**Background**
Sim racers hang a scented card in their rig as they would in a car, but it never moves. We want a small motor-driven motion rig that sits on top of the monitor and swings the card as the simulated car brakes, accelerates and corners. Owners run it at home and repair it themselves. A small 3D-printing shop will make 100 a year.

**Goals**
- Carry a 5 g card. Move its hanging point at least ±12 mm fore and aft and ±15 mm sideways in normal driving.
- Go from full braking to full acceleration in 0.3 s.
- Survive a 5 N finger push, in any horizontal direction, at the hanging point while the card is changed.
- Let the owner replace a failed drive in 15 minutes with a screwdriver.
- Cost no more than €60 in parts and labour, controller included.

**Constraints**
- At rest, without card and leads: 200 mm long, 100 mm wide, 100 mm high. Mass up to 150 g.
- The monitor has a flat top 30 mm deep, square to a flat front. It may be taped but not drilled. Monitors differ, so whatever meets the monitor must be exchangeable by itself.
- The telemetry firmware runs on an Arduino Uno R3, 68.6 x 53.3 mm, which the rig carries. Commands come from the PC by USB, and that port may give no more than 0.5 A.
- The drives run on 5 V and 10 W from a USB charger, with a hand switch that cuts them.
- Indoor use, in warm air from the monitor up to 50 °C.
- The shop's printers lay a 0.4 mm line. One person assembles the rig with hand tools.

## Design

**What the card and the finger ask**

1. The finger sizes the rig, not the card. The card weighs 0.05 N and swings about 19 mm off centre, which is 1 N mm. A finger's 5 N, 61 mm below the pivot, is 306 N mm.

2. The drives are 13 g metal-gear micro servos: 0.18 N m at stall, 0.06 N m steady, 500°/s. Two standard servos of about 45 g each would add some 64 g and take the rig past 150 g.

**Two swings without a moving motor**

3. Both servos stay on the frame and lift the two tails of a yoke that hangs from one ball pivot. Lifting both tails pitches the yoke; lifting one and lowering the other rolls it. The alternative is a gimbal, with one servo carrying the other. There the finger's 306 N mm goes straight to a shaft that stalls at 180, and a lead flexes at a joint. Through the linkage, each servo sees 306 x 13.4 / 42 / 2 = 49 N mm in pitch. In roll, the leaning links pass 27.9 mm from the pivot and 12.9 mm from the servo axis: 306 / (2 x 27.9) x 12.9 = 71 N mm.

4. The cranks are 13.4 mm and the links 21 mm. The tail balls are 42 mm behind the pivot and 64.4 mm apart. With ±45° of crank the yoke pitches at least 13° and rolls about 18°, so the rod's tip moves 61.1 x sin 13° = 13.7 mm and 61.1 x sin 18° = 18.9 mm. A 10 mm crank would give only about 10 mm fore and aft. The 100 mm width caps the crank at about 20 mm, since the link eyes pass outside the servos.

**A pivot that tilts but doesn't turn**

5. Two links leave the yoke free to yaw. A gimbal ring would stop that, with two crossed pins and four bores to fit. We use an 11.4 mm ball instead, with two 2.6 mm lugs in its cup running in a 2.9 mm groove over the crown. The ball pitches about the lugs, rolls along them, and yaws only ±1.6°.

6. A ring nut carries the ball on its lip. It screws tight against the cup's rim and leaves 0.4 mm over the crown, so the owner has no friction to adjust. The thread is coarse, 15 x 2 mm, to suit a 0.4 mm line.

7. The rod is glued about 11 mm deep in the yoke itself, so the finger's moment bypasses the ball's bond. The rod is 3 mm aluminium 7075-T6. Its stress is 5 x 49.7 / 2.65 = 94 MPa, far below yield; a PETG rod of that size would break.

**A frame that fits other monitors**

8. The frame is four pieces: bracket, tray, overhead arm and servo plate. A one-piece frame would save the joints, but no single way up suits both the arm's bend and the 80 mm plate. It would also have to be reprinted whole for another monitor. Two M3 screws release the bracket from the arm, and two small ones release it from the tray; with a glued tray, another monitor would need a new tray too. The small ones are the same 2 x 8 mm screws as in the servo ears. They go 6.8 mm deep, which would pass through the 4 mm beam into the monitor, so they stand over the leg. Their heads lie between the board's pins and end 0.5 mm below the board.

9. The arm is 22.5 mm wide, with a 4 mm beam and a 4.5 mm post. If a hand blocks the yoke with the cranks level, the pivot takes 2 x 0.18 / 0.0134 = 27 N, and the post sees 27 x 70.8 / 75.9 = 25 MPa.

**Price, heat and a 0.4 mm line**

10. The €60 target rules out moulds: even a €2,000 mould adds €20 a rig over a year's 100. It also favours printed link balls over bought ball joints.

11. Printed pieces are PETG, which softens near 80 °C. PLA softens near 60 °C, too close to the warm air.

12. The servo's spline teeth are 0.25 mm deep, finer than the printers can form. The servo's own moulded horn, clipped to a 5 mm reach, therefore sits in a pocket in each crank.

13. The links are sintered PA12, because their slit eyes must spring over 7.5 mm balls through 6.8 mm mouths, and nylon runs dry on PETG.

**Keeping motor current out of the PC**

14. Both servos starting take 2 x 0.8 A, too much for the PC's port. A small shield on the controller gives them their own rail: charger, type C socket, 2 A resettable fuse, slide switch, capacitor, servo sockets. The two supplies share only ground.

15. The servo leads run behind the plate to keyed plugs and cross no moving joint.

**Making**

- Bracket and arm: printed on their sides, so the layers follow the corner and the bend.
- Servo plate: printed on its front face, so the servo ears lie on a smooth surface. Tray: printed floor down.
- Cranks, yoke, pivot socket, ball and nut: fine prints. The yoke needs supports under its crossbar; flats under its link balls rest on the bed.
- Links: sintered flat by an outside service.
- Rod: sawn, faced and chamfered at the glued end, then tumbled.
- Shield: two-layer FR4 board with soldered parts.
- Bought: servos with horns, controller, connectors, switch, screws and cord.

**Assembly**

1. Glue the plate on the arm's tenon.
2. Hook each servo in lead first, tilted at least 22°, swing it straight and drive two ear screws.
3. Screw on the bracket, set the tray on its pegs and drive its two screws.
4. Snap in the controller, add the shield, plug in the servos and centre them.
5. Press on the horns, then fit the cranks level and outward and drive the shaft screws. Spline and horn arms give steps of 4.3°; the controller trims the rest.
6. Lay the nut over the yoke's neck, then glue on the ball and glue in the rod. Once set, grease the ball, fit the socket and tighten the nut.
7. Glue the socket into the arm and snap on the links, one eye at a time.

To change a servo: unplug it, snap off the link, undo the shaft screw, pull the crank, and undo two ear screws.

**Check against the brief**

- Card, 5 g: met. Hot-glued to the rod's tip, it asks about 1 N mm, against 60 N mm steady from each servo.
- Swing: met, 13.7 mm against 12 and about 18.9 mm against 15 each way at ±45° of crank.
- Speed: 90° / 500°/s = 0.18 s at the servo's rated speed; to be tested on the rig.
- Finger, 5 N: to be tested. The rod is at 94 MPa. With the cranks level, the worst diagonal push asks one servo for √(49² + 71²) = 86 N mm. That is below the 180 at stall but above the steady 60, so it holds only briefly. The tape is the main doubt: a sideways push twists it with 5 N x 153 mm = 0.77 N m, and a tape has to be chosen for that.
- Size: met, 178 x 86.4 x 85.8 mm of 200 x 100 x 100.
- Mass: to be weighed. The estimate is 116 g, but with every print solid the rig comes to about 150 g, the limit. The crank stops, the shield's fuse and capacitor, and about 3 g of cord come on top of both figures, so solid prints would go over. Some must therefore stay sparse inside, but not the arm, whose 25 MPa is for a solid post.
- Power: met, 8 W of 10 with both servos starting. The PC's rail carries about 0.05 A of 0.5, and the switch cuts both drives.
- Controller and monitor's top: met. The board has its own tray, and 25.9 mm of beam lies on the monitor's 30 mm.
- Bracket exchangeable by itself: met. The owner unplugs the servos, lifts out shield and controller, and undoes two screws in the tray and two under the arm. Tray and arm then go on the new bracket.
- Heat: to be tested under load at 50 °C.
- Servo change in 15 minutes: to be tested. The lead is cut and crimped, so the shop sells spare servos with the plug fitted.
- Cost: not costed. Printing without moulds, hobby servos and printed joints serve it, but parts and labour have to be priced against the €60 before release.
- Hand assembly: to be tried by one person. The steps take glue, screwdriver, hex key, side cutters, soldering iron and crimping pliers.

Weak spots still open, of which the first must be cured before release:
- A hand that blocks the yoke with both cranks far above level is a bad case. At 60° each link passes 6 mm from its servo axis and carries 30 N, and the arm's post goes above 50 MPa, enough to yield PETG. Near 77° crank and link lie in line, and the force can rise until something breaks. That can crush a finger. A crank pointing straight down is also worse than one at 60°: its link passes 13.4 x 7.9 / 21 = 5 mm from the axis and carries 36 N. Fixed stops must therefore catch both cranks, upward and downward, just past the 45° that driving needs. Their strength has to be worked out, and so has their fixing, since the plate is printed on its front face.
- The rig doesn't balance on the monitor and depends on its tape. If that lets go, the rig could drop on the driver's hands, so 1 m of 2 mm polyester cord comes in the box. The owner loops it round the 9 mm of bare beam between tray and arm, leads it under the tray and over the monitor, and ties it tight to the stand. The rig can then hang no more than about 150 mm down the screen. An owner who leaves the cord off has only the tape, so the tape must hold the rig alone in the warm air, and the instructions must make the cord a step of mounting.
- The leg hangs 32 mm down the monitor's front and can cover a 24.5 mm wide strip of screen. The buyer has yet to say whether it may; if not, the leg must be shorter.
- The 0.4 mm over the ball may tick in fast reversals. If it does, the cup must be made shallower.
- The pivot is glued, so a worn ball means a new yoke assembly, which the shop must offer as a spare.

The model doesn't have the crank stops yet, nor the shield's fuse and capacitor. The cord is packed loose and isn't drawn.

design.py (build123d, millimetres) builds the pieces and their assembly, and ends with product, the parts list, where each made piece names the folder of its shop programs. Its other words: bodies: what moves as one, the first standing still; joins: how the copies of a body hold; joints: a tree, each at 0 in the pose drawn; after: joints that move first; holds_by: the pair that keeps a setting, or hand, or load; stops: copies that meet at the end of a range; loops: pins that close a linkage; cables: drawn only; order: each copy with the way it comes from, and how far; show: about six seconds of the product at work; stands: false if it is held, hung or bolted down; mounted: what a wall, door or bench holds; carries: the load of its use; yearly: how many are made in a year; spec: the ratings, loads, sizes and flows of such a product; turn: leaves its place by turning; aside: pushed off its place meanwhile; drives: what moves each axis; tools: tool points with their payload. Part 1 of 2:

FILE: design.py
"""Two-servo air freshener motion rig: two cranks lift the tails of a yoke that hangs from a ball pivot."""
import math

from build123d import *


# x runs forward from the servo plate's front face. Left and right are as seen from the front.
LEFT, RIGHT = -1, 1
SIDES = (LEFT, RIGHT)
ON_BASE = (Align.CENTER, Align.CENTER, Align.MIN)
UNDER_TOP = (Align.CENTER, Align.CENTER, Align.MAX)
GLUE_GAP = 0.1  # a side, in glued seats
KEY_GAP = 0.05  # a side, on flats that are pushed home
RUN_GAP = 0.2  # radial, in ball seats
LEAD_IN = 0.4
SMALL_LEAD_IN = 0.3  # on thin walls
LAYER = 0.1  # of the fine prints
OVERCUT = 0.1  # how far a shape reaches into the one it meets

# Micro servo, MG90S class
SERVO_L = 22.8
SERVO_W = 12.2
SERVO_BACK = 21  # case behind the ears
SERVO_FRONT = 5.7  # gear cover ahead of the ears' underside
SERVO_EAVES = 4.1  # the same at the cover's sloping ends
SERVO_SLOPE = 7.4  # length of the slope at the motor end
SERVO_MID = (SERVO_W - SERVO_L) / 2  # middle of the case, from the output axis
SERVO_MOTOR = -10.5  # motor axis, from the output axis
SERVO_BULGE = (8, 4, 2)  # over the motor: base, top, height
SERVO_EDGE = 0.5
CASE_SCREW_D = 2.2  # heads of the four case screws
CASE_SCREW_GRID = (19.4, 8.8)
EAR_SPAN = 32.4
EAR_T = 1.9
EAR_PITCH = 27.8
EAR_HOLE = 2.2
EAR_SLOT = 1.4
COLLAR_D = 12
COLLAR_TOP = 10.6
GEAR_COVER_D = 5.4
GEAR_COVER_AT = -5.4
RIDGE_W = 6.4  # over the motor's pinion
SPLINE_D = 4.8  # micro servo spline, 21 teeth
SPLINE_ROOT = 4.3
SPLINE_TEETH = 21
SPLINE_TOP = 13.8
SPLINE_PRESS = 0.01  # a side, in the horn's moulded spline
SHAFT_SUNK = 2  # output shaft inside the collar
SHAFT_THREAD = 4.8  # depth of the M2 thread
LEAD_EXIT = 17  # behind the ears
WIRE_D = 1.1
CASE_SEAMS = (2, LEAD_EXIT)  # behind the ears: of the gear cover, of the bottom cap
SEAM = 0.2
SERVO_Y = 24.3
SERVO_Z = 42.4

# The moulded cross horn that comes with the servo, its arms clipped short
HORN_HUB_D = 7.2
HORN_H = 3.7
HORN_ARM = (5, 4.4, 1.5)  # reach as clipped, width, thickness
HORN_BORE = 2.2

# Servo plate
PLATE_W = 80
PLATE_H = 45
PLATE_T = 4
PLATE_Z = 17  # lower edge
WINDOW_W = 12.7
WINDOW_L = 24.6  # long enough to hook the case in at a tilt, lead first
EAR_PILOT = 1.6
PILOT_PITCH = 28  # micro servo mounting
BOSS_D = 7  # on the back, round the ear screws' points
BOSS_H = 2.6
LEAD_NOTCH = 4.4  # for the lead, in each upper boss

# Rear bracket
BEAM_W = 24.5
BEAM_T = 4
BEAM_REAR = -101.5
BEAM_FRONT = -4.5
LEG_X = -70.6  # front face
LEG_T = 5
LEG_H = 32
BEAM_TOP = LEG_H + BEAM_T
RIB_W = 4
RIB_H = 5
RIB_L = 28.5
RIB_HEEL_R = 6
RIB_NOSE_R = 10
RIB_COVE_R = 2
PEG_D = 8  # conical locating pegs on the beam
PEG_H = 1.2
M3_CLEAR = 3.4

# Overhead arm
ARM_W = 22.5
ARM_T = 4
ARM_POST_T = 4.5  # the upright part
ARM_Z = 81.8  # underside
ARM_TIP = 74.2
ARM_INNER_R = 20
ARM_OUTER_R = 12
FOOT_L = 29
FOOT_H = 9
FOOT_R = 1
FOOT_SCREWS = (-13, -26)  # x
FOOT_PILOT = 2.5  # the M3 screws form their own thread
TENON_H = 20  # into the back of the plate
TENON_T = 1.5
TENON_Z = 48  # middle

# Pivot
PIVOT_X = 64.5
PIVOT_Z = 74.7
BALL_D = 11.4
NECK_D = 6
NECK_R = 3  # blend into the ball
THREAD_D = 15
THREAD_ROOT = 13.2
THREAD_PITCH = 2
THREAD_CREST = 0.3
THREAD_FLANK = (THREAD_PITCH - 2 * THREAD_CREST) / (THREAD_D - THREAD_ROOT)  # rise for each mm of depth
THREAD_CHAMFER = 0.8
THREAD_PLAY = 0.3  # radial, in the nut
THREAD_FILM = 0.02  # on the loaded flank
SPIGOT_D = 13  # socket into the arm
SPIGOT_H = 2
SPIGOT_FLAT = 5.6  # from the axis
NUT_D = 19
NUT_RIB_D = 21.2
NUT_RIB_W = 3.4
NUT_RIBS = 8
NUT_H = 9
NUT_CHAMFER = 2  # from the ribs' tips
NUT_LIP = 3.5  # end face below the ball's centre
NUT_MOUTH = 2.2  # edge that carries the ball, below its centre; it leaves the neck 25 degrees
CROWN_GAP = 0.4  # over the ball, with the nut tight on the socket's rim
LUG_D = 2.6  # two lugs in the cup, on the pitch axis
LUG_Y = 4.5  # their inner faces, from the ball's centre
LUG_DROP = 0.9  # below the rim, where their curve is the groove's lead-in
LUG_FLANK = 30  # degrees from upright, more than the yoke pitches
LUG_PLAY = 0.15  # a side, in the ball's groove
GROOVE_END = 38  # degrees below the ball's equator
NECK_FOOT_D = 8.6
NECK_FOOT_H = 0.4  # above the yoke
NECK_TOP = BALL_D / 2 * math.sqrt(1 - ((NECK_D / 2 + NECK_R) / (BALL_D / 2 + NECK_R)) ** 2)  # below the ball's centre, where the blend meets it
STEM_FLATS = 5  # the neck runs on into the ball as a stem with two flats

# Cranks and links
CRANK_R = 13.4
CRANK_X = 11.3  # back face
CRANK_T = 4
CRANK_TIP_D = 7
HUB_D = 13
HUB_T = 5
HUB_BORE = 2.4
HUB_RECESS_D = 5.2
HUB_RECESS = 0.5
STUD_D = 4.6
STUD_H = 2
STUD_NECK_D = 4.2  # where the neck leaves the stud
JOINT_D = 7.5  # the four link balls
JOINT_NECK_D = 3.6
TAIL_NECK_D = (3, 3.8)  # of the yoke's balls: at the ball, at the arm
TAIL_NECK_OFF = (0.4, 0.7)  # inward and down, since the upper eyes tilt 46 degrees one way and 22 the other
JOINT_X = 22.5
LINK_L = 21
LINK_T = 4
LINK_W = 4
EYE_D = 11
EYE_SLIT = 1.4

# Yoke and rod
YOKE_W = 70
YOKE_T = 3.7
YOKE_BAR = 8
YOKE_ARM_W = 5.6
YOKE_ARM_H = 6.2
YOKE_TAIL = 37  # behind the pivot
YOKE_TAIL_R = 1.2
YOKE_OUTER_R = 7.5
YOKE_INNER_R = 10
YOKE_BOSS_D = 10
YOKE_BLEND_R = 36
YOKE_STEP = (6.3, 10.7)  # behind the pivot: where the deeper arms begin, and reach their depth
YOKE_COVE_R = 1.9
JOINT_FLAT = YOKE_ARM_W / 2  # on the outer side of each link ball
LOWER_Y = SERVO_Y + CRANK_R
UPPER_Y = (YOKE_W - YOKE_ARM_W) / 2
UPPER_Z = SERVO_Z + math.sqrt(LINK_L**2 - (LOWER_Y - UPPER_Y) ** 2)
YOKE_TOP = UPPER_Z + YOKE_ARM_H / 2
YOKE_Z = YOKE_TOP - YOKE_T  # underside of the crossbar
ROD_D = 3
ROD_L = 61  # with the end that is glued in the yoke's neck
ROD_TIP_Z = 13.6
ROD_CHAMFER = 0.4  # on the glued end
ROD_TOP = ROD_TIP_Z + ROD_L
ROD_RECESS_D = 7.6
ROD_RECESS = 1.2

# Board tray
TRAY_L = 73.2
TRAY_W = 59
TRAY_H = 7.2
TRAY_X = -74.2  # middle
TRAY_WALL = 2
TRAY_END_WALL = 1.6
TRAY_FLOOR = 1.2  # leaves 2.2 for the board's solder pins
TRAY_SILL = 4.8
TRAY_NOTCHES = ((-19.6, -4.1), (13.4, 25.2))  # from the middle: USB socket, barrel jack
TRAY_PEGS = (-18, 18)  # from the middle
TRAY_SCREW_X = LEG_X - LEG_T / 2  # over the leg, where there is depth for the screws
TRAY_SCREWS = (-8, 8)  # y
TRAY_SCREW_CLEAR = 2.4
TRAY_PILOT = 7.4  # depth, in beam and leg
POST_D = 5
POST_H = 3.4  # from the underside
POST_PIN_D = 2.6  # in the board's two rear holes
POST_PIN_H = 2
BOARD_PLAY = 0.2
CATCH = 0.9  # over the board's edge
CATCH_W = 6
FRONT_CATCHES = (-6, 22)  # from the middle
REAR_CATCH = 14  # from the middle
TONGUE_L = 23  # the springy length of wall that carries it
TONGUE_SLIT = 0.8
STOP_X = 4.5  # from the middle: stops on the end walls take the force of plugging in
STOP_W = 10

# Arduino Uno R3, from the corner by its barrel jack
UNO_L = 68.6
UNO_W = 53.3
UNO_T = 1.6
UNO_OUTLINE = [(0, 0), (66, 0), (66, 2.5), (UNO_L, 5.1), (UNO_L, 37.8), (66, 40.4), (66, 51.8), (64.5, UNO_W), (0, UNO_W)]
UNO_HOLES = [(14, 2.5), (15.3, 50.7), (66, 7.6), (66, 35.5)]
UNO_HOLE_D = 3.2
PITCH = 2.54
PIN = 0.64
PIN_L = 6
CONTACT = 0.6  # between the springs that grip a pin
HEADER_H = 8.5
FRONT_ROW, REAR_ROW = 2.54, 50.8
HEADERS = [(27.94, FRONT_ROW, 8), (50.8, FRONT_ROW, 6), (18.8, REAR_ROW, 10), (45.72, REAR_ROW, 8)]  # first contact, row, ways
PIN_DEPTH = 6.5
USB_AT = 38.1
USB_OUT = 6.3  # beyond the board's edge
USB_SHELL = (16.2, 12, 11)
USB_MOUTH = (8.45, 7.78, 9, 1.4)  # USB type B: width, height, depth, corners
USB_TONGUE = (5.6, 3.2)
JACK_AT = 7.6
JACK_OUT = 1.8
JACK_FACE = (3.5, 9, 11)
JACK_BARREL = (13.6, 8, 6.5)  # length, diameter, height of its axis
JACK_BORE = (6.3, 2, 9)  # 5.5 x 2.1 barrel plug: bore, pin, depth
CHIPS = [  # place, then length, width, height
    ((46.4, 16.4), (35.6, 10, 4)),  # socket
    ((46.4, 16.4), (35, 6.6, 7.5)),  # ATmega328P
    ((19.8, 34.5), (5, 5, 0.9)),  # USB bridge
    ((7.6, 17.4), (3.5, 6.5, 1.6)),  # 5 V regulator
    ((19, 20), (3, 3, 1.1)),  # supply comparator
    ((3.5, 26.5), (3.2, 4.6, 1)),  # fuse
    ((21.5, 2.4), (4.4, 2.6, 2)),  # diode
]
PIN_FIELDS = [((64.9, 27.9), 2, 3), ((18.3, 46), 3, 2)]  # programming headers: place, columns, rows
CRYSTAL = ((18.8, 26.2), (11, 4.5, 3.5))
CAPACITORS = ([(18.2, 9.2), (25.2, 9.2)], (6.3, 5.5))
RESET = ((6, 49.5), (6, 6, 2.5), (3.2, 3.5))  # place, body, button

# Screws: thread, length, head diameter, head height, point
EAR_SCREW = (2, 8, 3.8, 1.66, 1.6)
SHAFT_SCREW = (2, 5, 4, 1.6, 0.24)
SHAFT_PITCH = 0.4
BRACKET_SCREW = (3, 12, 5.5, 3, 0.35)
BRACKET_KEY = 2.5

# Servo shield, to the Arduino Uno R3's header pattern and from the same corner
SHIELD_U = (16.5, 66)  # its ends, clear of the controller's USB socket and jack
SHIELD_T = 1.6
SHIELD_R = 2
SHIELD_Z = HEADER_H + PITCH  # underside, above the controller
SHIELD_TOP = SHIELD_Z + SHIELD_T
PIN_HOLE = 1
PIN_TAIL = 3
INLET_V = 22
INLET_SHELL = (6.8, 8.94, 3.2)  # USB type C socket: length, width, height
INLET_MOUTH = (6.2, 8.34, 2.56)  # depth, width, height
INLET_TONGUE = (4.45, 6.69, 0.7)  # length, width, thickness
SWITCH_AT = (44, 36)
SWITCH_BODY = (12.7, 6.9, 8)
SWITCH_LEVER = (4, 3, 4)
SWITCH_SUNK = 1  # lever in its slot
SWITCH_TRAVEL = 4
SWITCH_PIN = (1.2, 0.4, 3.2)
SWITCH_PITCH = 4.7
SWITCH_HOLE = 1.6

# JST XH sockets and plugs of the servo leads, and their wires
XH_Y = 11
XH_V = 10
XH_PITCH = 2.5
XH_SOCKET = (9.9, 5.75, 7)
XH_OFF = 0.525  # middle of the housing, from the row of pins
XH_WALL = 0.8
XH_FLOOR = 2.3
XH_PIN = (6.5, 3.4)  # above and below the board's top
XH_HOLE = 0.95
XH_PLUG = (8.1, 3.95, 7.5)
XH_KEY = (0.8, 4.5)  # two ribs on one face of the plug, in slots of the socket: width, apart
XH_PLAY = 0.1
WIRE_R = 4  # bends


def spline_outline(grow=0.0):
    """Corners of the servo's serrated shaft."""
    corners = []
    for k in range(2 * SPLINE_TEETH):
        r, a = (SPLINE_ROOT if k % 2 else SPLINE_D) / 2 + grow, math.pi * k / SPLINE_TEETH
        corners.append((r * math.cos(a), r * math.sin(a)))
    return corners


def thread_turn(play=0.0):
    """One right-handed turn of the pivot's thread, centred on z = 0 where it starts; play widens it for the nut."""
    root, crest = THREAD_ROOT / 2 + play - OVERCUT, THREAD_D / 2 + play
    base = THREAD_CREST / 2 + THREAD_FLANK * (crest - root)
    with BuildPart() as turn:
        with BuildLine():
            path = Helix(THREAD_PITCH, THREAD_PITCH, root)
        with BuildSketch(Plane.XZ):
            Polygon((root, -base), (crest, -THREAD_CREST / 2), (crest, THREAD_CREST / 2), (root, base), align=None)
        sweep(path=path, is_frenet=True)
    return turn.part


def threaded_rod(play=0.0):
    """A length of the pivot's thread, longer than socket and nut at both ends."""
    turn, turns = thread_turn(play), 6
    with BuildPart() as rod:
        with Locations((0, 0, -2 * THREAD_PITCH)):
            Cylinder(THREAD_ROOT / 2 + play, (turns + 2) * THREAD_PITCH, rotation=(0, 0, 45), align=ON_BASE)
        with Locations(*[(0, 0, (k - 1) * THREAD_PITCH) for k in range(turns)]):
            add(turn)
    return rod.part


def ear_pilots():
    """Along the servo, from its output axis."""
    return [SERVO_MID - PILOT_PITCH / 2, SERVO_MID + PILOT_PITCH / 2]


def make_servo_plate():
    """Origin: the middle of the front face's lower edge."""
    axis_z = SERVO_Z - PLATE_Z
    back = Plane.YZ.offset(-PLATE_T)
    pilots = [(side * SERVO_Y, axis_z + at) for side in SIDES for at in ear_pilots()]
    with BuildPart() as plate:
        with BuildSketch(Plane.YZ):
            Rectangle(PLATE_W, PLATE_H, align=(Align.CENTER, Align.MIN))
        extrude(amount=-PLATE_T)
        with BuildSketch(back):  # mortise for the arm
            with Locations((0, TENON_Z - PLATE_Z)):
                Rectangle(ARM_W + 2 * GLUE_GAP, TENON_H + 2 * GLUE_GAP)
        extrude(amount=TENON_T + GLUE_GAP, mode=Mode.SUBTRACT)
        chamfer(plate.faces().sort_by(Axis.X)[0].inner_wires()[0].edges(), LEAD_IN)
        with BuildSketch(back):  # screw bosses; the upper ones are hoods, open toward the case for its lead
            with Locations(*pilots):
                Circle(BOSS_D / 2)
            with Locations(*pilots[1::2]):
                Circle(LEAD_NOTCH / 2, mode=Mode.SUBTRACT)
                Rectangle(LEAD_NOTCH, BOSS_D, align=(Align.CENTER, Align.MAX), mode=Mode.SUBTRACT)
        extrude(amount=-BOSS_H)
        with BuildSketch(Plane.YZ):
            with Locations(*[(side * SERVO_Y, axis_z + SERVO_MID) for side in SIDES]):
                Rectangle(WINDOW_W, WINDOW_L)
            with Locations(*pilots):
                Circle(EAR_PILOT / 2)
        extrude(amount=-PLATE_T - BOSS_H, mode=Mode.SUBTRACT)
        windows = [w for w in plate.faces().sort_by(Axis.X)[-1].inner_wires() if w.length > WINDOW_L]
        chamfer([e for w in windows for e in w.edges()], SMALL_LEAD_IN)
    return plate.part


def make_overhead_arm():
    """Origin: on the plate's front plane, level with the foot's sole."""
    front, back = -PLATE_T, -PLATE_T - ARM_POST_T
    under, top = ARM_Z - BEAM_TOP, ARM_Z + ARM_T - BEAM_TOP
    tip = ARM_TIP - ARM_W / 2
    with BuildPart() as arm:
        with BuildSketch(Plane.XZ) as side:
            Polygon((front, 0), (front, under), (tip, under), (tip, top), (back, top), (back, FOOT_H), (front - FOOT_L, FOOT_H), (front - FOOT_L, 0), align=None)
            for corner, radius in (((front, under), ARM_INNER_R), ((back, top), ARM_OUTER_R), ((back, FOOT_H), FOOT_R)):
                fillet(side.vertices().sort_by_distance(corner)[0], radius)
            with Locations((front, TENON_Z - BEAM_TOP)):  # tenon
                Rectangle(TENON_T, TENON_H, align=(Align.MIN, Align.CENTER))
            chamfer([v for v in side.vertices() if abs(v.X - front - TENON_T) < 1e-6], LEAD_IN)
        extrude(amount=ARM_W / 2, both=True)
        with Locations((tip, 0, under)):
            Cylinder(ARM_W / 2, ARM_T, align=ON_BASE)
        with BuildSketch(Plane.XY.offset(under)):  # pocket for the socket, with its flat
            with Locations((PIVOT_X, 0)):
                Circle(SPIGOT_D / 2 + GLUE_GAP)
                with Locations((0, SPIGOT_FLAT + GLUE_GAP)):
                    Rectangle(THREAD_D, THREAD_D, align=(Align.CENTER, Align.MIN), mode=Mode.SUBTRACT)
        extrude(amount=SPIGOT_H, mode=Mode.SUBTRACT)
        with Locations(*[(x, 0, 0) for x in FOOT_SCREWS]):  # pilot holes and the seats of the bracket's pegs
            Cylinder(FOOT_PILOT / 2, FOOT_H, align=ON_BASE, mode=Mode.SUBTRACT)
            Cone(PEG_D / 2 + GLUE_GAP, PEG_D / 2 - PEG_H, PEG_H + GLUE_GAP, align=ON_BASE, mode=Mode.SUBTRACT)
            with Locations((0, 0, PEG_H + GLUE_GAP)):
                Cone(FOOT_PILOT / 2 + LEAD_IN, FOOT_PILOT / 2, LEAD_IN, align=ON_BASE, mode=Mode.SUBTRACT)
    return arm.part


def make_rear_bracket():
    """Origin: on the plate's front plane, level with the end of the leg."""
    rib_z, rib_end, heel = LEG_H - RIB_H, LEG_X + RIB_L, (LEG_X + RIB_HEEL_R, LEG_H - RIB_H - RIB_HEEL_R)
    with BuildPart() as bracket:
        with BuildSketch(Plane.XZ) as rib:
            Polygon((LEG_X - LEG_T, heel[1]), heel, (heel[0], rib_z), (rib_end - RIB_H, rib_z), (rib_end + BEAM_T, BEAM_TOP), (LEG_X - LEG_T, BEAM_TOP), align=None)
            fillet(rib.vertices().sort_by_distance((rib_end - RIB_H, rib_z))[0], RIB_NOSE_R)
            with Locations(heel):
                Circle(RIB_HEEL_R, mode=Mode.SUBTRACT)
        extrude(amount=BEAM_W / 2, both=True)
        with BuildSketch(Plane.YZ) as tee:  # the rib's section, coved into the beam
            with Locations((0, LEG_H)):
                Rectangle(BEAM_W, BEAM_T, align=(Align.CENTER, Align.MIN))
                Rectangle(RIB_W, LEG_H, align=(Align.CENTER, Align.MAX))
            fillet([v for v in tee.vertices() if math.isclose(v.Y, LEG_H) and abs(v.X) < RIB_W], RIB_COVE_R)
        extrude(amount=BEAM_REAR, mode=Mode.INTERSECT)
        with BuildSketch(Plane.XZ):  # beam and leg
            with Locations((BEAM_REAR, LEG_H)):
                Rectangle(BEAM_FRONT - BEAM_REAR, BEAM_T, align=Align.MIN)
            with Locations((LEG_X - LEG_T, 0)):
                Rectangle(LEG_T, LEG_H, align=Align.MIN)
        extrude(amount=BEAM_W / 2, both=True)
        with Locations(*[(x, 0, BEAM_TOP) for x in (*FOOT_SCREWS, *[TRAY_X + at for at in TRAY_PEGS])]):  # pegs for the arm and the tray
            Cone(PEG_D / 2, PEG_D / 2 - PEG_H, PEG_H, align=ON_BASE)
        with Locations(*[(x, 0, BEAM_TOP + PEG_H) for x in FOOT_SCREWS]):
            Hole(M3_CLEAR / 2)
        with Locations(*[(TRAY_SCREW_X, y, BEAM_TOP) for y in TRAY_SCREWS]):  # pilot holes for the tray's screws
            Cylinder(EAR_PILOT / 2, TRAY_PILOT, align=UNDER_TOP, mode=Mode.SUBTRACT)
    return bracket.part


def in_tray(u, v):
    """A point of the controller, from the tray's middle."""
    return UNO_W / 2 - v, u - UNO_L / 2


def make_board_tray():
    """Origin: the middle of the underside. The controller hooks under two front catches and snaps under the rear one."""
    posts = [in_tray(*hole) for hole in UNO_HOLES]
    wall, edge, ledge = TRAY_W / 2 - TRAY_WALL, UNO_W / 2 + BOARD_PLAY, POST_H + UNO_T + BOARD_PLAY
    with BuildPart() as tray:
        Box(TRAY_W, TRAY_L, TRAY_H, align=ON_BASE)
        with BuildSketch(Plane.XY.offset(TRAY_FLOOR)):
            Rectangle(2 * wall, TRAY_L - 2 * TRAY_END_WALL)
        extrude(amount=TRAY_H, mode=Mode.SUBTRACT)
        with BuildSketch(Plane.XY.offset(TRAY_SILL)):
            for start, end in TRAY_NOTCHES:
                with Locations(((start + end) / 2, -TRAY_L / 2)):
                    Rectangle(end - start, 4 * TRAY_END_WALL)
        extrude(amount=TRAY_H, mode=Mode.SUBTRACT)
        with BuildSketch():  # slits that free the tongue
            with Locations((TONGUE_SLIT - edge, REAR_CATCH - CATCH_W / 2 - TONGUE_SLIT)):
                Rectangle(wall - edge + TONGUE_SLIT, TONGUE_L + TONGUE_SLIT, align=(Align.MAX, Align.MIN))
                Rectangle(TRAY_W, TONGUE_SLIT, align=(Align.MAX, Align.MIN))
        extrude(amount=TRAY_H, mode=Mode.SUBTRACT)
        for way, y in (*[(1, at) for at in FRONT_CATCHES], (-1, REAR_CATCH)):  # catches with a lead-in
            tip = UNO_W / 2 - CATCH
            outline = [(wall, 0), (wall, TRAY_H), (tip, ledge + LEAD_IN), (tip, ledge), (edge, ledge), (edge, 0)]
            with BuildSketch(Plane.XZ.offset(-y)):
                Polygon(*[(way * x, z) for x, z in outline][::way], align=None)
            extrude(amount=CATCH_W / 2, both=True)
        with BuildSketch():  # end stops
            with Locations((STOP_X, 0)):
                Rectangle(STOP_W, TRAY_L)
                Rectangle(STOP_W, UNO_L + 2 * BOARD_PLAY, mode=Mode.SUBTRACT)
        extrude(amount=POST_H + UNO_T)
        with Locations(*posts):  # posts to the Arduino Uno's hole pattern
            Cylinder(POST_D / 2, POST_H, align=ON_BASE)
        with Locations(*[(x, y, POST_H) for x, y in posts if x < 0]):
            Cylinder(POST_PIN_D / 2, POST_PIN_H, align=ON_BASE)
        chamfer(tray.edges().filter_by(GeomType.CIRCLE).group_by(Axis.Z)[-1], LEAD_IN)
        with Locations(*[(at, 0) for at in TRAY_PEGS]):  # seats of the bracket's pegs
            Cone(PEG_D / 2 + GLUE_GAP, PEG_D / 2 + GLUE_GAP - TRAY_FLOOR, TRAY_FLOOR, align=ON_BASE, mode=Mode.SUBTRACT)
        with Locations(*[(TRAY_SCREW_X - TRAY_X, y) for y in TRAY_SCREWS]):  # screw holes, clear of the board's pins
            Cylinder(TRAY_SCREW_CLEAR / 2, TRAY_FLOOR, align=ON_BASE, mode=Mode.SUBTRACT)
    return tray.part


def make_pivot_socket():
    """Origin: the ball's centre. The cup opens downward, and its two lugs keep the ball from yawing."""
    spigot, outside, height = SPIGOT_D / 2, THREAD_D / 2 + OVERCUT, ARM_Z - PIVOT_Z
    top, thread = height + SPIGOT_H, threaded_rod()
    cup, lug, flank = BALL_D / 2 + RUN_GAP, LUG_D / 2, math.radians(LUG_FLANK)
    cheek, sole = (lug * math.cos(flank), lug * math.sin(flank)), (math.sqrt(lug**2 - LUG_DROP**2), -LUG_DROP)
    with BuildPart() as socket:
        add(thread)
        with BuildSketch(Plane.XZ):  # rim, thread chamfers and spigot
            Polygon((0, 0), (spigot, 0), (outside, THREAD_CHAMFER), (outside, height - THREAD_CHAMFER), (spigot, height), (spigot, top - LEAD_IN), (spigot - LEAD_IN, top), (0, top), align=None)
        revolve(axis=Axis.Z, mode=Mode.INTERSECT)
        with Locations((0, SPIGOT_FLAT, height)):  # flat that takes the nut's torque
            Box(THREAD_D, THREAD_D, SPIGOT_H, align=(Align.CENTER, Align.MIN, Align.MIN), mode=Mode.SUBTRACT)
        with BuildSketch(Plane.XZ):  # cup
            with Locations((0, CROWN_GAP - RUN_GAP)):
                Circle(cup)
                Rectangle(2 * cup, cup, align=(Align.CENTER, Align.MAX))
            split(bisect_by=Plane.YZ)
        revolve(axis=Axis.Z, mode=Mode.SUBTRACT)
        with BuildPart():  # lugs: round where the groove bears, with a ridge above that grows out of the cup's wall
            with BuildSketch(Plane.XZ.offset(LUG_Y)):
                with BuildLine():
                    Line((0, lug / math.sin(flank)), cheek)
                    ThreePointArc(cheek, (lug, 0), sole)
                    Line(sole, (0, -LUG_DROP))
                    mirror(about=Plane.YZ)
                make_face()
            extrude(amount=cup + OVERCUT - LUG_Y)
            with Locations((0, RUN_GAP - BALL_D / 2, 0)):  # below the rim they stay clear of the nut
                Box(BALL_D, BALL_D, BALL_D, align=(Align.CENTER, Align.MAX, Align.MAX), mode=Mode.SUBTRACT)
            mirror(about=Plane.XZ)
    return socket.part


def make_pivot_nut():
    """Origin: the ball's centre. It goes tight on the socket's rim, and the ball hangs free in the lip at the chamfered end."""
    top, end, rib_base = NUT_H - NUT_LIP, NUT_RIB_D / 2 - NUT_CHAMFER, math.sqrt(NUT_D**2 - NUT_RIB_W**2) / 2
    seat, flare = BALL_D / 2 + RUN_GAP, NUT_LIP - NUT_MOUTH
    mouth = math.sqrt((BALL_D / 2) ** 2 - NUT_MOUTH**2)
    thread = threaded_rod(THREAD_PLAY)
    with BuildPart() as nut:
        with BuildSketch(Plane.XY.offset(-NUT_LIP)):
            Circle(NUT_D / 2)
            with PolarLocations(0, NUT_RIBS, start_angle=180 / NUT_RIBS):
                Polygon((rib_base, -NUT_RIB_W / 2), (NUT_RIB_D / 2, 0), (rib_base, NUT_RIB_W / 2), align=None)
        extrude(amount=NUT_H)
        with BuildSketch(Plane.XZ):
            Polygon((end, -NUT_LIP), (end + NUT_H, -NUT_LIP), (end + NUT_H, top), align=None)
        revolve(axis=Axis.Z, mode=Mode.SUBTRACT)
        with BuildPart(mode=Mode.SUBTRACT):  # thread, drawn up against its loaded flank
            with Locations((0, 0, THREAD_FILM - THREAD_PLAY * THREAD_FLANK)):
                add(thread)
            split(bisect_by=Plane.XY, keep=Keep.TOP)
        with Locations((0, 0, top)):  # the thread's lead-in
            Cone(THREAD_ROOT / 2 + THREAD_PLAY - OVERCUT, THREAD_D / 2 + THREAD_PLAY + OVERCUT, THREAD_CHAMFER, align=UNDER_TOP, mode=Mode.SUBTRACT)
        with Locations((0, 0, math.sqrt(seat**2 - mouth**2) - NUT_MOUTH)):  # seat, which carries the ball at its mouth
            Sphere(seat, mode=Mode.SUBTRACT)
        with Locations((0, 0, -NUT_LIP)):  # room for the neck
            Cone(mouth + flare, mouth - flare, 2 * flare, align=ON_BASE, mode=Mode.SUBTRACT)
    return nut.part


def make_pivot_ball():
    """Origin: the ball's centre. It rolls along the socket's lugs by its groove, and pitches about them."""
    end = math.radians(GROOVE_END)
    with BuildPart() as ball:
        Sphere(BALL_D / 2)
        split(bisect_by=Plane.XY.offset(-NECK_TOP), keep=Keep.TOP)
        with BuildSketch(Plane.YZ):  # groove over the crown
            Circle(BALL_D / 2 + OVERCUT)
            Circle(LUG_Y - RUN_GAP, mode=Mode.SUBTRACT)
            Polygon((0, 0), (-BALL_D / math.tan(end), -BALL_D), (BALL_D / math.tan(end), -BALL_D), align=None, mode=Mode.SUBTRACT)
        extrude(amount=LUG_D / 2 + LUG_PLAY, both=True, mode=Mode.SUBTRACT)
        with BuildSketch(Plane.XY.offset(ROD_TOP - PIVOT_Z)):  # seat of the yoke's stem, whose roof stops the rod
            Circle(NECK_D / 2 + GLUE_GAP)
            Rectangle(BALL_D, STEM_FLATS + 2 * KEY_GAP, mode=Mode.INTERSECT)
        extrude(amount=-BALL_D / 2, mode=Mode.SUBTRACT)
    return ball.part


def make_yoke():
    """Origin: the crossbar's underside, on the pivot's axis. One half is built and mirrored; the pivot's neck is part of it and holds the rod."""
    outer, inner, bar = YOKE_W / 2, YOKE_W / 2 - YOKE_ARM_W, YOKE_BAR / 2
    drop, joint = YOKE_ARM_H - YOKE_T, (JOINT_X - PIVOT_X, UPPER_Y, UPPER_Z - YOKE_Z)
    step = 2 * math.atan(drop / (YOKE_STEP[1] - YOKE_STEP[0]))
    knee = (-YOKE_STEP[0] - YOKE_COVE_R * math.sin(step), YOKE_COVE_R * (math.cos(step) - 1))
    sweep_r = math.hypot(EYE_D, LINK_T) / 2 + RUN_GAP
    centre, stem_top, hole = PIVOT_Z - YOKE_Z, ROD_TOP - GLUE_GAP - YOKE_Z, ROD_D / 2 + GLUE_GAP
    blend_r = NECK_D / 2 + NECK_R
    waist, shoulder = centre - NECK_TOP * (1 + 2 * NECK_R / BALL_D), (math.sqrt((BALL_D / 2) ** 2 - NECK_TOP**2), centre - NECK_TOP)
    foot = (blend_r - math.sqrt(NECK_R**2 - (waist - YOKE_T - NECK_FOOT_H) ** 2), YOKE_T + NECK_FOOT_H)
    with BuildPart() as yoke:
        with BuildSketch() as plan:
            Polygon((bar, -outer), (bar, outer), (-YOKE_TAIL, outer), (-YOKE_TAIL, inner), (-bar, inner), (-bar, -inner), (-YOKE_TAIL, -inner), (-YOKE_TAIL, -outer), align=None)
            fillet(plan.vertices().group_by(Axis.X)[1], YOKE_INNER_R)
            fillet(plan.vertices().group_by(Axis.X)[-1], YOKE_OUTER_R)
            Circle(YOKE_BOSS_D / 2)
            fillet([v for v in plan.vertices() if math.isclose(abs(v.X), bar) and abs(v.Y) < bar], YOKE_BLEND_R)
        extrude(amount=YOKE_ARM_H, both=True)
        with BuildSketch(Plane.XZ) as side:  # the arms step down to a deeper section
            with BuildLine():
                cove = TangentArc((-YOKE_STEP[0], 0), knee, tangent=(-1, 0))
                TangentArc(knee, (-YOKE_STEP[1], -drop), tangent=cove % 1)
                Polyline((-YOKE_STEP[1], -drop), (-YOKE_TAIL, -drop), (-YOKE_TAIL, YOKE_T), (YOKE_BAR, YOKE_T), (YOKE_BAR, 0), (-YOKE_STEP[0], 0))
            make_face()
            fillet(side.vertices().group_by(Axis.X)[0], YOKE_TAIL_R)
        extrude(amount=-outer, mode=Mode.INTERSECT)
        with BuildSketch(Plane.YZ) as section:  # which is coved into the crossbar's corner
            Polygon((0, 0), (inner, 0), (inner, -drop), (outer, -drop), (outer, YOKE_T), (0, YOKE_T), align=None)
            fillet(section.vertices().sort_by_distance((inner, 0))[0], YOKE_COVE_R)
        extrude(amount=YOKE_TAIL, both=True, mode=Mode.INTERSECT)
        with Locations(Location(joint, (0, 90, 0))):
            Sphere(sweep_r, rotation=(0, 90, 0), mode=Mode.SUBTRACT)  # the arm's end is dished for the tilting eye
            Sphere(JOINT_D / 2, rotation=(0, 90, 0))  # link ball, flatted flush with the arm's outer side
            with Locations((TAIL_NECK_OFF[1], -TAIL_NECK_OFF[0], LINK_T / 2)):
                Cylinder(TAIL_NECK_D[0] / 2, LINK_T / 2, align=ON_BASE)
                with Locations((0, 0, LINK_T / 2)):
                    Cone(TAIL_NECK_D[0] / 2, TAIL_NECK_D[1] / 2, sweep_r + OVERCUT - LINK_T, align=ON_BASE)
        split(bisect_by=Plane.XZ.offset(-outer), keep=Keep.TOP)
        split(bisect_by=Plane.XY.offset(-drop), keep=Keep.TOP)  # a flat under each ball lies on the printer's bed
        mirror(about=Plane.XZ)
        with BuildSketch(Plane.XZ):  # the pivot's neck
            with BuildLine():
                ThreePointArc(shoulder, (NECK_D / 2, waist), foot)
                Polyline(foot, (NECK_FOOT_D / 2, foot[1]), (NECK_FOOT_D / 2, YOKE_T), (0, YOKE_T), (0, shoulder[1]), shoulder)
            make_face()
        revolve(axis=Axis.Z)
        with BuildSketch(Plane.XY.offset(shoulder[1])):  # stem in the ball
            Circle(NECK_D / 2)
            Rectangle(BALL_D, STEM_FLATS, mode=Mode.INTERSECT)
        extrude(amount=stem_top - shoulder[1])
        chamfer(yoke.edges().group_by(Axis.Z)[-1], SMALL_LEAD_IN)
        Cylinder(ROD_RECESS_D / 2, ROD_RECESS, align=ON_BASE, mode=Mode.SUBTRACT)
        with Locations((0, 0, ROD_RECESS)):  # seat of the rod, through crossbar, neck and stem
            Cylinder(hole, centre, align=ON_BASE, mode=Mode.SUBTRACT)
            Cone(hole + LEAD_IN, hole, LEAD_IN, align=ON_BASE, mode=Mode.SUBTRACT)
    return yoke.part


def make_crank():
    """Origin: the back face, on the servo's axis. The arm points along x; the servo's horn lies in the hub and drives it."""
    joint, stud = JOINT_X - CRANK_X, CRANK_T + STUD_H
    under_ball = joint - math.sqrt(JOINT_D**2 - JOINT_NECK_D**2) / 2
    taper = math.asin((HUB_D - CRANK_TIP_D) / 2 / CRANK_R)
    at_hub = (HUB_D / 2 * math.sin(taper), HUB_D / 2 * math.cos(taper))
    at_tip = (CRANK_R + CRANK_TIP_D / 2 * math.sin(taper), CRANK_TIP_D / 2 * math.cos(taper))
    with BuildPart() as crank:
        with Locations((CRANK_R, 0, joint)):  # link ball, with a flat on its outer side
            Sphere(JOINT_D / 2, rotation=(0, 0, 180))
        split(bisect_by=Plane.YZ.offset(CRANK_R + JOINT_FLAT), keep=Keep.BOTTOM)
        with Locations((CRANK_R, 0, stud)):
            Cone(STUD_NECK_D / 2, JOINT_NECK_D / 2, under_ball - stud + OVERCUT, align=ON_BASE)
        with Locations((CRANK_R, 0, CRANK_T)):
            Cylinder(STUD_D / 2, STUD_H, align=ON_BASE)
        with BuildSketch():
            Polygon((at_hub[0], -at_hub[1]), (at_tip[0], -at_tip[1]), at_tip, at_hub, align=None)
            with Locations((CRANK_R, 0)):
                Circle(CRANK_TIP_D / 2)
        extrude(amount=CRANK_T)
        Cylinder(HUB_D / 2, HUB_T, align=ON_BASE)
        with Locations((0, 0, HUB_T)):
            CounterBoreHole(HUB_BORE / 2, HUB_RECESS_D / 2, HUB_RECESS)
        with BuildSketch():  # pocket for the micro servo's cross horn
            Circle(HORN_HUB_D / 2 + KEY_GAP)
            with PolarLocations(0, 2, angular_range=180):
                Rectangle(2 * (HORN_ARM[0] + KEY_GAP), HORN_ARM[1] + 2 * KEY_GAP)
        extrude(amount=HORN_H, mode=Mode.SUBTRACT)
        chamfer(crank.faces().sort_by(Axis.Z)[0].inner_wires()[0].edges(), SMALL_LEAD_IN)
        with Locations((0, 0, HORN_H)):  # steps that let the printer bridge the pocket round the hole
            Box(2 * (HORN_ARM[0] + KEY_GAP), HUB_BORE, LAYER, align=ON_BASE, mode=Mode.SUBTRACT)
            Box(HUB_BORE, HUB_BORE, 2 * LAYER, align=ON_BASE, mode=Mode.SUBTRACT)
    return crank.part


def make_link():
    """Origin: midway between the eyes, which lie on x. Each slit eye springs over its ball, whose curve is the lead-in, and lets go again if forced."""
    with BuildPart() as link:
        with BuildSketch():
            Rectangle(LINK_L, LINK_W)
            with PolarLocations(LINK_L / 2, 2):
                Circle(EYE_D / 2)
                Rectangle(EYE_D, EYE_SLIT, align=(Align.MIN, Align.CENTER), mode=Mode.SUBTRACT)
        extrude(amount=LINK_T / 2, both=True)
        with PolarLocations(LINK_L / 2, 2):
            Sphere(JOINT_D / 2 + RUN_GAP, mode=Mode.SUBTRACT)
    return link.part


def make_rod():
    """Origin: the lower tip."""
    with BuildPart() as rod:
        Cylinder(ROD_D / 2, ROD_L, align=ON_BASE)
        chamfer(rod.edges().sort_by(Axis.Z)[-1], ROD_CHAMFER)
    return rod.part


def make_servo_case():
    """Origin: the ears' underside, on the output axis. The motor end lies toward -x."""
    near, far = SERVO_W / 2, SERVO_W / 2 - SERVO_L
    with BuildPart() as case:
        with BuildSketch(Plane.XZ):
            Polygon((far, -SERVO_BACK), (near, -SERVO_BACK), (near, SERVO_EAVES), (0, SERVO_FRONT), (far + SERVO_SLOPE, SERVO_FRONT), (far, SERVO_EAVES), align=None)
        extrude(amount=SERVO_W / 2, both=True)
        fillet(case.edges().filter_by(Axis.Z), SERVO_EDGE)
        for seam in CASE_SEAMS:
            with BuildSketch(Plane.XY.offset(-seam)):
                with Locations((SERVO_MID, 0)):
                    Rectangle(EAR_SPAN, EAR_SPAN)
                    RectangleRounded(SERVO_L - 2 * SEAM, SERVO_W - 2 * SEAM, SERVO_EDGE - SEAM, mode=Mode.SUBTRACT)
            extrude(amount=SEAM / 2, both=True, mode=Mode.SUBTRACT)
        with BuildSketch():
            with Locations((SERVO_MID, 0)):
                Rectangle(EAR_SPAN, SERVO_W)
                with PolarLocations(EAR_PITCH / 2, 2):
                    Circle(EAR_HOLE / 2, mode=Mode.SUBTRACT)
                    Rectangle(EAR_SPAN, EAR_SLOT, align=(Align.MIN, Align.CENTER), mode=Mode.SUBTRACT)
        extrude(amount=EAR_T)
        with BuildSketch():  # ridge over the motor's pinion
            with Locations((far + OVERCUT, 0)):
                RectangleRounded(SERVO_L / 2, RIDGE_W, GEAR_COVER_D / 2, align=(Align.MIN, Align.CENTER))
        extrude(amount=SERVO_FRONT)
        with BuildSketch():
            Circle(COLLAR_D / 2)
            SlotCenterPoint((GEAR_COVER_AT / 2, 0), (GEAR_COVER_AT, 0), GEAR_COVER_D)
        extrude(amount=COLLAR_TOP)
        chamfer(case.edges().group_by(Axis.Z)[-1], SERVO_EDGE)
        with Locations((0, 0, COLLAR_TOP)):
            Hole(SPLINE_D / 2 + OVERCUT, SHAFT_SUNK)
        base, top, height = SERVO_BULGE
        with BuildSketch(Plane.XY.offset(-SERVO_BACK)):
            with Locations((SERVO_MOTOR, 0)):
                Rectangle(base, SERVO_W - 2 * SERVO_EDGE)
        with BuildSketch(Plane.XY.offset(-SERVO_BACK - height)):
            with Locations((SERVO_MOTOR, 0)):
                Rectangle(top, SERVO_W - 3 * SERVO_EDGE)
        loft()
        with Locations((SERVO_MID, 0, -SERVO_BACK)), GridLocations(*CASE_SCREW_GRID, 2, 2):  # sunk heads of the case screws
            Cylinder(CASE_SCREW_D / 2, SERVO_EDGE, mode=Mode.SUBTRACT)
            with PolarLocations(0, 2, angular_range=180):
                Box(CASE_SCREW_D - 2 * SERVO_EDGE, 2 * SEAM, 2 * SERVO_EDGE + 2 * SEAM, mode=Mode.SUBTRACT)
        with Locations((near, 0, -LEAD_EXIT)):  # where the lead comes out
            Box(2 * SERVO_EDGE, 3 * WIRE_D + SERVO_EDGE, WIRE_D + SERVO_EDGE, mode=Mode.SUBTRACT)
    return case.part


def make_servo_output():
    """Origin: as the case."""
    with BuildPart() as output:
        with Locations((0, 0, COLLAR_TOP - SHAFT_SUNK)):
            Cylinder(SPLINE_D / 2, SHAFT_SUNK, align=ON_BASE)
        with BuildSketch(Plane.XY.offset(COLLAR_TOP)):
            Polygon(*spline_outline(), align=None)
        extrude(amount=SPLINE_TOP - COLLAR_TOP)
        with Locations((0, 0, SPLINE_TOP)):
            Hole(SHAFT_SCREW[0] / 2, SHAFT_THREAD)
    return output.part


def make_servo_horn():
    """Origin: the hub's open end, on the servo's axis."""
    reach, width, thickness = HORN_ARM
    with BuildPart() as horn:
        Cylinder(HORN_HUB_D / 2, HORN_H, align=ON_BASE)
        with Locations((0, 0, HORN_H)):
            with PolarLocations(0, 2, angular_range=180):
                Box(2 * reach, width, thickness, align=UNDER_TOP)
            Hole(HORN_BORE / 2)
        with BuildSketch():  # 21-tooth micro servo spline
            Polygon(*spline_outline(-SPLINE_PRESS), align=None)
        extrude(amount=SPLINE_TOP - CRANK_X, mode=Mode.SUBTRACT)
        Cone(SPLINE_D / 2 + OVERCUT, SPLINE_D / 2 + OVERCUT - LEAD_IN, LEAD_IN, align=ON_BASE, mode=Mode.SUBTRACT)
    return horn.part


def pan_screw(d, length, head_d, head_h, point):
    """Origin: under the head. Cross recess; point is the length of the tapered tip."""
    with BuildPart() as screw:
        with BuildSketch(Plane.XZ) as half:
            Polygon((0, -length), (max(d / 2 - point, 0.2), -length), (d / 2, point - length), (d / 2, 0), (head_d / 2, 0), (head_d / 2, head_h), (0, head_h), align=None)
            fillet(half.vertices().sort_by_distance((head_d / 2, head_h))[0], head_h / 2)
        revolve(axis=Axis.Z)
        with BuildSketch(Plane.XY.offset(head_h)):
            Rectangle(head_d / 2, d / 4)
            Rectangle(d / 4, head_d / 2)
        extrude(amount=-head_h * 0.6, mode=Mode.SUBTRACT)
    return screw.part


def make_ear_screw():
    return pan_screw(*EAR_SCREW)


def make_shaft_screw():
    return pan_screw(*SHAFT_SCREW)


def make_tray_screw():
    """The same size as the ear screws."""
    return pan_screw(*EAR_SCREW)


def make_bracket_screw():
    """Origin: under the head. To the sizes of ISO 4762."""
    d, length, head_d, head_h, point = BRACKET_SCREW
    with BuildPart() as screw:
        Cylinder(head_d / 2, head_h, align=ON_BASE)
        Cylinder(d / 2, length, align=UNDER_TOP)
        rims = screw.edges().sort_by(Axis.Z)
        chamfer([rims[0], rims[-1]], point)
        with BuildSketch(Plane.XY.offset(head_h)):
            RegularPolygon(BRACKET_KEY / 2, 6, major_radius=False)
        extrude(amount=-head_h / 2, mode=Mode.SUBTRACT)
    return screw.part


def make_controller_board():
    """Origin of all the controller's parts: the board's top, at the corner by the barrel jack."""
    with BuildPart() as board:
        with BuildSketch():
            Polygon(*UNO_OUTLINE, align=None)
            with Locations(*UNO_HOLES):
                Circle(UNO_HOLE_D / 2, mode=Mode.SUBTRACT)
        extrude(amount=-UNO_T)
    return board.part


def make_controller_headers():
    """The four socket strips and the barrel jack."""
    (length, barrel, axis), (bore, pin, depth) = JACK_BARREL, JACK_BORE
    with BuildPart() as headers:
        for first, row, ways in HEADERS:
            with Locations(strip_at(first, row, ways)):
                Box(ways * PITCH, PITCH, HEADER_H, align=ON_BASE)
                with Locations((0, 0, HEADER_H)), GridLocations(PITCH, 0, ways, 1):
                    Box(CONTACT, CONTACT, PIN_DEPTH, align=UNDER_TOP, mode=Mode.SUBTRACT)
        with Locations((-JACK_OUT, JACK_AT)):
            Box(*JACK_FACE, align=(Align.MIN, Align.CENTER, Align.MIN))
        with BuildSketch(Plane.YZ.offset(-JACK_OUT)):
            with Locations((JACK_AT, axis)):
                Circle(barrel / 2)
                Rectangle(barrel, axis, align=(Align.CENTER, Align.MAX))
        extrude(amount=length)
        with BuildSketch(Plane.YZ.offset(-JACK_OUT)):
            with Locations((JACK_AT, axis)):
                Circle(bore / 2)
                Circle(pin / 2, mode=Mode.SUBTRACT)
        extrude(amount=depth, mode=Mode.SUBTRACT)
    return headers.part


def make_controller_chips():
    """The chips and the two programming headers."""
    with BuildPart() as chips:
        for place, size in CHIPS:
            with Locations(place):
                Box(*size, align=ON_BASE)
        for place, columns, rows in PIN_FIELDS:
            with Locations(place):
                Box(columns * PITCH, rows * PITCH, PITCH, align=ON_BASE)
                with GridLocations(PITCH, PITCH, columns, rows):
                    Box(PIN, PIN, HEADER_H, align=ON_BASE)
    return chips.part


def make_controller_cans():
    """USB socket, crystal, two capacitors and the reset button."""
    width, height, depth, corner = USB_MOUTH
    with BuildPart() as cans:
        with Locations((-USB_OUT, USB_AT)):
            Box(*USB_SHELL, align=(Align.MIN, Align.CENTER, Align.MIN))
        with BuildSketch(Plane.YZ.offset(-USB_OUT)) as mouth:
            with Locations((USB_AT, USB_SHELL[2] / 2)):
                Rectangle(width, height)
                chamfer(mouth.vertices().group_by(Axis.Y)[-1], corner)
                Rectangle(*USB_TONGUE, mode=Mode.SUBTRACT)
        extrude(amount=depth, mode=Mode.SUBTRACT)
        place, (length, width, height) = CRYSTAL
        with BuildSketch():
            with Locations(place):
                SlotOverall(length, width)
        extrude(amount=height)
        places, (d, height) = CAPACITORS
        with Locations(*places):
            Cylinder(d / 2, height, align=ON_BASE)
        place, body, (d, height) = RESET
        with Locations(place):
            Box(*body, align=ON_BASE)
            Cylinder(d / 2, height, align=ON_BASE)
    return cans.part


def strip_at(first, row, ways):
    """The middle of a header, on controller and shield."""
    return first + (ways - 1) * PITCH / 2, row


def socket_at(side):
    """The middle pin of a servo's socket, on the shield."""
    return UNO_L / 2 + side * XH_Y, XH_V


def make_servo_shield():
    """The bare board. Origin: its underside, over the controller's origin."""
    with BuildPart() as shield:
        with BuildSketch():
            with Locations((SHIELD_U[0], 0)):
                RectangleRounded(SHIELD_U[1] - SHIELD_U[0], UNO_W, SHIELD_R, align=Align.MIN)
            for header in HEADERS:
                with Locations(strip_at(*header)), GridLocations(PITCH, 0, header[2], 1):
                    Circle(PIN_HOLE / 2, mode=Mode.SUBTRACT)
            with Locations(*[socket_at(side) for side in SIDES]), GridLocations(XH_PITCH, 0, 3, 1):
                Circle(XH_HOLE / 2, mode=Mode.SUBTRACT)
            with Locations(SWITCH_AT), GridLocations(SWITCH_PITCH, 0, 3, 1):
                Circle(SWITCH_HOLE / 2, mode=Mode.SUBTRACT)
        extrude(amount=SHIELD_T)
    return shield.part


def make_shield_pins():
    """Four pin strips under the shield, which fit the controller one way round only. Origin: as the shield."""
    with BuildPart() as pins:
        for header in HEADERS:
            with Locations(strip_at(*header)):
                Box(header[2] * PITCH, PITCH, PITCH, align=UNDER_TOP)
                with Locations((0, 0, PIN_TAIL)), GridLocations(PITCH, 0, header[2], 1):
                    Box(PIN, PIN, PIN_TAIL + PITCH + PIN_L, align=UNDER_TOP)
    return pins.part


def make_power_inlet():
    """USB type C socket. Origin: on the board, under the middle of its mouth, which faces -x."""
    mouth = Plane.YZ.shift_origin((0, 0, INLET_SHELL[2] / 2))
    with BuildPart() as inlet:
        for (depth, *section), mode in ((INLET_SHELL, Mode.ADD), (INLET_MOUTH, Mode.SUBTRACT)):
            with BuildSketch(mouth):
                SlotOverall(*section)
            extrude(amount=depth, mode=mode)
        with Locations((INLET_MOUTH[0], 0, INLET_SHELL[2] / 2)):
            Box(*INLET_TONGUE, align=(Align.MAX, Align.CENTER, Align.CENTER))
    return inlet.part

def make_stop_switch():
    """Origin: on the board, under its middle."""
    with BuildPart() as switch:
        Box(*SWITCH_BODY, align=ON_BASE)
        with Locations((0, 0, SWITCH_BODY[2])):
            Box(SWITCH_LEVER[0] + SWITCH_TRAVEL, SWITCH_LEVER[1] + 2 * XH_PLAY, SWITCH_SUNK, align=UNDER_TOP, mode=Mode.SUBTRACT)
        with GridLocations(SWITCH_PITCH, 0, 3, 1):
            Box(*SWITCH_PIN, align=UNDER_TOP)
    return switch.part


def make_stop_lever():
    """Origin: as the switch. It stands at the -x end of its travel, which is on."""
    length, width, height = SWITCH_LEVER
    with BuildPart() as lever:
        with Locations((-SWITCH_TRAVEL / 2, 0, SWITCH_BODY[2] - SWITCH_SUNK)):
            Box(length, width, height + SWITCH_SUNK, align=ON_BASE)
        chamfer(lever.edges().group_by(Axis.Z)[-1], LEAD_IN)
    return lever.part


def make_servo_socket():
    """Shrouded JST XH header. Origin: on the board, at the middle pin."""
    (length, width, height), (above, below) = XH_SOCKET, XH_PIN
    with BuildPart() as socket:
        with Locations((0, -XH_OFF)):
            Box(length, width, height, align=ON_BASE)
        with BuildSketch(Plane.XY.offset(XH_FLOOR)):
            with Locations((0, -XH_OFF)):
                Rectangle(length - 2 * XH_WALL, width - 2 * XH_WALL)
                with GridLocations(XH_KEY[1], 0, 2, 1):
                    Rectangle(XH_KEY[0] + 2 * XH_PLAY, width, align=(Align.CENTER, Align.MIN))
        extrude(amount=height, mode=Mode.SUBTRACT)
        with Locations((0, 0, -below)), GridLocations(XH_PITCH, 0, 3, 1):
            Box(PIN, PIN, above + below, align=ON_BASE)
    return socket.part


def make_servo_plug():
    """JST XH housing, crimped on a servo's lead. Origin: its face, at the middle contact; the wires leave toward +z."""
    with BuildPart() as plug:
        with Locations((0, -XH_OFF)):
            Box(*XH_PLUG, align=ON_BASE)
            with GridLocations(XH_KEY[1], 0, 2, 1):
                Box(XH_KEY[0], XH_SOCKET[1] / 2, XH_PLUG[2], align=(Align.CENTER, Align.MIN, Align.MIN))
        chamfer(plug.faces().sort_by(Axis.Z)[0].edges(), SMALL_LEAD_IN)
        with GridLocations(XH_PITCH, 0, 3, 1):
            Box(CONTACT, CONTACT, XH_PIN[0] - XH_FLOOR + LEAD_IN, align=ON_BASE, mode=Mode.SUBTRACT)
    return plug.part


def forward(x, y, z, x_dir=(0, 0, 1)):
    """A place whose z axis points forward."""
    return Plane((x, y, z), x_dir=x_dir, z_dir=(1, 0, 0)).location


def lower_ball(side):
    return [JOINT_X, side * LOWER_Y, SERVO_Z]


def upper_ball(side):
    return [JOINT_X, side * UPPER_Y, UPPER_Z]


def link_way(side):
    return (Vector(*upper_ball(side)) - Vector(*lower_ball(side))).normalized()


def link_place(side):
    return forward(*(Vector(*lower_ball(side)) + link_way(side) * LINK_L / 2), x_dir=link_way(side))


def on_board(u, v, z=0.0):
    """A point of the controller, in the rig."""
    x, y = in_tray(u, v)
    return [TRAY_X + x, y, BEAM_TOP + POST_H + UNO_T + z]


def on_shield(u, v, z=0.0):
    """A place on top of the shield, in the rig."""
    return Location(on_board(u, v, SHIELD_TOP + z), (0, 0, 90))


PIVOT = [PIVOT_X, 0, PIVOT_Z]

if __name__ == "__main__":
    servo_case, servo_output, crank, link = make_servo_case(), make_servo_output(), make_crank(), make_link()
    ear_screw, shaft_screw, bracket_screw = make_ear_screw(), make_shaft_screw(), make_bracket_screw()
    tray_screw = make_tray_screw()
    servo_horn, servo_socket, servo_plug = make_servo_horn(), make_servo_socket(), make_servo_plug()
    controller = Location(on_board(0, 0), (0, 0, 90))
    assembly = Compound(children=[
        Location((0, 0, 0)) * make_rear_bracket(),  # Rear bracket-1
        Location((TRAY_X, 0, BEAM_TOP)) * make_board_tray(),  # Board tray-1
        Location((0, 0, BEAM_TOP)) * make_overhead_arm(),  # Overhead arm-1
        Location((0, 0, PLATE_Z)) * make_servo_plate(),  # Servo plate-1
        *[Location((x, 0, LEG_H), (180, 0, 0)) * bracket_screw for x in FOOT_SCREWS],  # Bracket screw
        *[Location((TRAY_SCREW_X, y, BEAM_TOP + TRAY_FLOOR)) * tray_screw for y in TRAY_SCREWS],  # Tray screw
        *[forward(0, side * SERVO_Y, SERVO_Z) * servo_case for side in SIDES],  # Servo case
        *[forward(0, side * SERVO_Y, SERVO_Z, (0, side, 0)) * servo_output for side in SIDES],  # Servo output
        *[forward(EAR_T, side * SERVO_Y, SERVO_Z + at) * ear_screw for side in SIDES for at in ear_pilots()],  # Ear screw
        *[forward(CRANK_X, side * SERVO_Y, SERVO_Z, (0, side, 0)) * servo_horn for side in SIDES],  # Servo horn
        *[forward(CRANK_X, side * SERVO_Y, SERVO_Z, (0, side, 0)) * crank for side in SIDES],  # Crank
        *[forward(CRANK_X + HUB_T - HUB_RECESS, side * SERVO_Y, SERVO_Z) * shaft_screw for side in SIDES],  # Shaft screw
        *[link_place(side) * link for side in SIDES],  # Link
        Location(PIVOT) * make_pivot_socket(),  # Pivot socket-1
        Location(PIVOT) * make_pivot_ball(),  # Pivot ball-1
        Location(PIVOT) * make_pivot_nut(),  # Pivot nut-1
        Location((PIVOT_X, 0, YOKE_Z)) * make_yoke(),  # Yoke-1
        Location((PIVOT_X, 0, ROD_TIP_Z)) * make_rod(),  # Rod-1
        controller * make_controller_board(),  # Controller board-1
        controller * make_controller_headers(),  # Controller headers-1
        controller * make_controller_chips(),  # Controller chips-1
        controller * make_controller_cans(),  # Controller cans-1
        on_shield(0, 0, -SHIELD_T) * make_servo_shield(),  # Servo shield-1
        on_shield(0, 0, -SHIELD_T) * make_shield_pins(),  # Shield pins-1
        on_shield(SHIELD_U[0], INLET_V) * make_power_inlet(),  # Power inlet-1
        on_shield(*SWITCH_AT) * make_stop_switch(),  # Stop switch-1
        on_shield(*SWITCH_AT) * make_stop_lever(),  # Stop lever-1
        *[on_shield(*socket_at(side)) * servo_socket for side in SIDES],  # Servo socket
        *[on_shield(*socket_at(side), XH_FLOOR) * servo_plug for side in SIDES],  # Servo plug
    ])

GREY, DARK = "#c6c4ba plastic", "#3a3a38 plastic"
SERVO = "hobby servo MG90S micro 13 g, metal gears, 180 deg, 4.8 V, 0.18 N m"
UNO = "Arduino Uno R3 controller board, USB type B with 0.5 A resettable fuse, 5.5 x 2.1 barrel jack"
SWITCH = "slide switch SPDT, 12.7 x 6.9, 4 mm travel, lever 4, 3 A"
FRONT, REAR, UP, DOWN = [1, 0, 0], [-1, 0, 0], [0, 0, 1], [0, 0, -1]
NAMES = {LEFT: "left", RIGHT: "right"}
COPY = {LEFT: 1, RIGHT: 2}
YAW_PLAY = math.degrees(LUG_PLAY / math.sqrt((BALL_D / 2) ** 2 - (LUG_D / 2 + LUG_PLAY) ** 2))
ON_LUGS = {"pivot.turn": 0}  # the socket's lugs run in the ball's groove, and hold yaw to 1.6 degrees of this
SHIELD_PARTS = ("Shield pins-1", "Power inlet-1", "Stop switch-1", "Servo socket-1", "Servo socket-2")
CORES = ("brown", "red", "orange")  # ground, supply, signal


def printed(folder, finish=GREY):
    return {"folder": folder, "material": "PETG", "finish": finish}


def swing(left, right, seconds):
    return {"move": {"left servo": left, "right servo": right, **ON_LUGS}, "seconds": seconds}


def wire(colour, *points):
    """One core on the frame, through (point, direction) pairs."""
    return {"d": WIRE_D, "finish": f"{colour} plastic", "through": [["frame", list(at), list(way)] for at, way in points]}


def servo_lead(side):
    """Up out of the case, back over the shield's front pins, and down into the plug; the cores lie in the same order on both sides."""
    u, v = socket_at(side)
    cores = []
    for k, colour in enumerate(CORES, -1):
        out = side * SERVO_Y + k * WIRE_D
        x, y, z = on_board(u + k * XH_PITCH, v, SHIELD_TOP + XH_FLOOR + XH_PLUG[2])
        cores.append(wire(
            colour,
            ((-LEAD_EXIT, out, SERVO_Z + SERVO_W / 2 - SERVO_EDGE), UP),
            ((-LEAD_EXIT, out, z - WIRE_R), UP),
            ((-LEAD_EXIT - 2 * WIRE_R, out, z + WIRE_R), REAR),
            ((x + WIRE_R, y, z + WIRE_R), REAR),
            ((x, y, z), DOWN),
        ))
    return cores


product = {
    "name": "Two-servo air freshener motion rig",
    "yearly": 100,
    "pieces": {
        "Rear bracket": printed("rear_bracket"),
        "Board tray": printed("board_tray"),
        "Overhead arm": printed("overhead_arm"),
        "Servo plate": printed("servo_plate"),
        "Crank": printed("crank"),
        "Link": {"folder": "link", "material": "PA12", "finish": GREY},  # nylon bears the snap, and runs dry on the PETG balls
        "Yoke": printed("yoke"),
        "Pivot socket": printed("pivot_socket", DARK),
        "Pivot ball": printed("pivot_ball", DARK),
        "Pivot nut": printed("pivot_nut", DARK),
        "Rod": {"folder": "rod", "material": "aluminium 7075-T6", "finish": "aluminium"},
        "Servo case": {"bought": SERVO, "material": "pa6, glass-filled", "finish": "#70706c plastic", "grams": 12.3},
        "Servo output": {"bought": SERVO, "material": "brass", "finish": "brass", "grams": 0.7,
                         "threads": [{"male": False, "d": SHAFT_SCREW[0], "pitch": SHAFT_PITCH, "from": [0, 0, SPLINE_TOP], "to": [0, 0, SPLINE_TOP - SHAFT_THREAD]}]},
        "Servo horn": {"bought": "micro servo cross horn, 21 teeth, supplied with the servo, arms clipped", "material": "pom", "finish": "white plastic", "grams": 0.2},
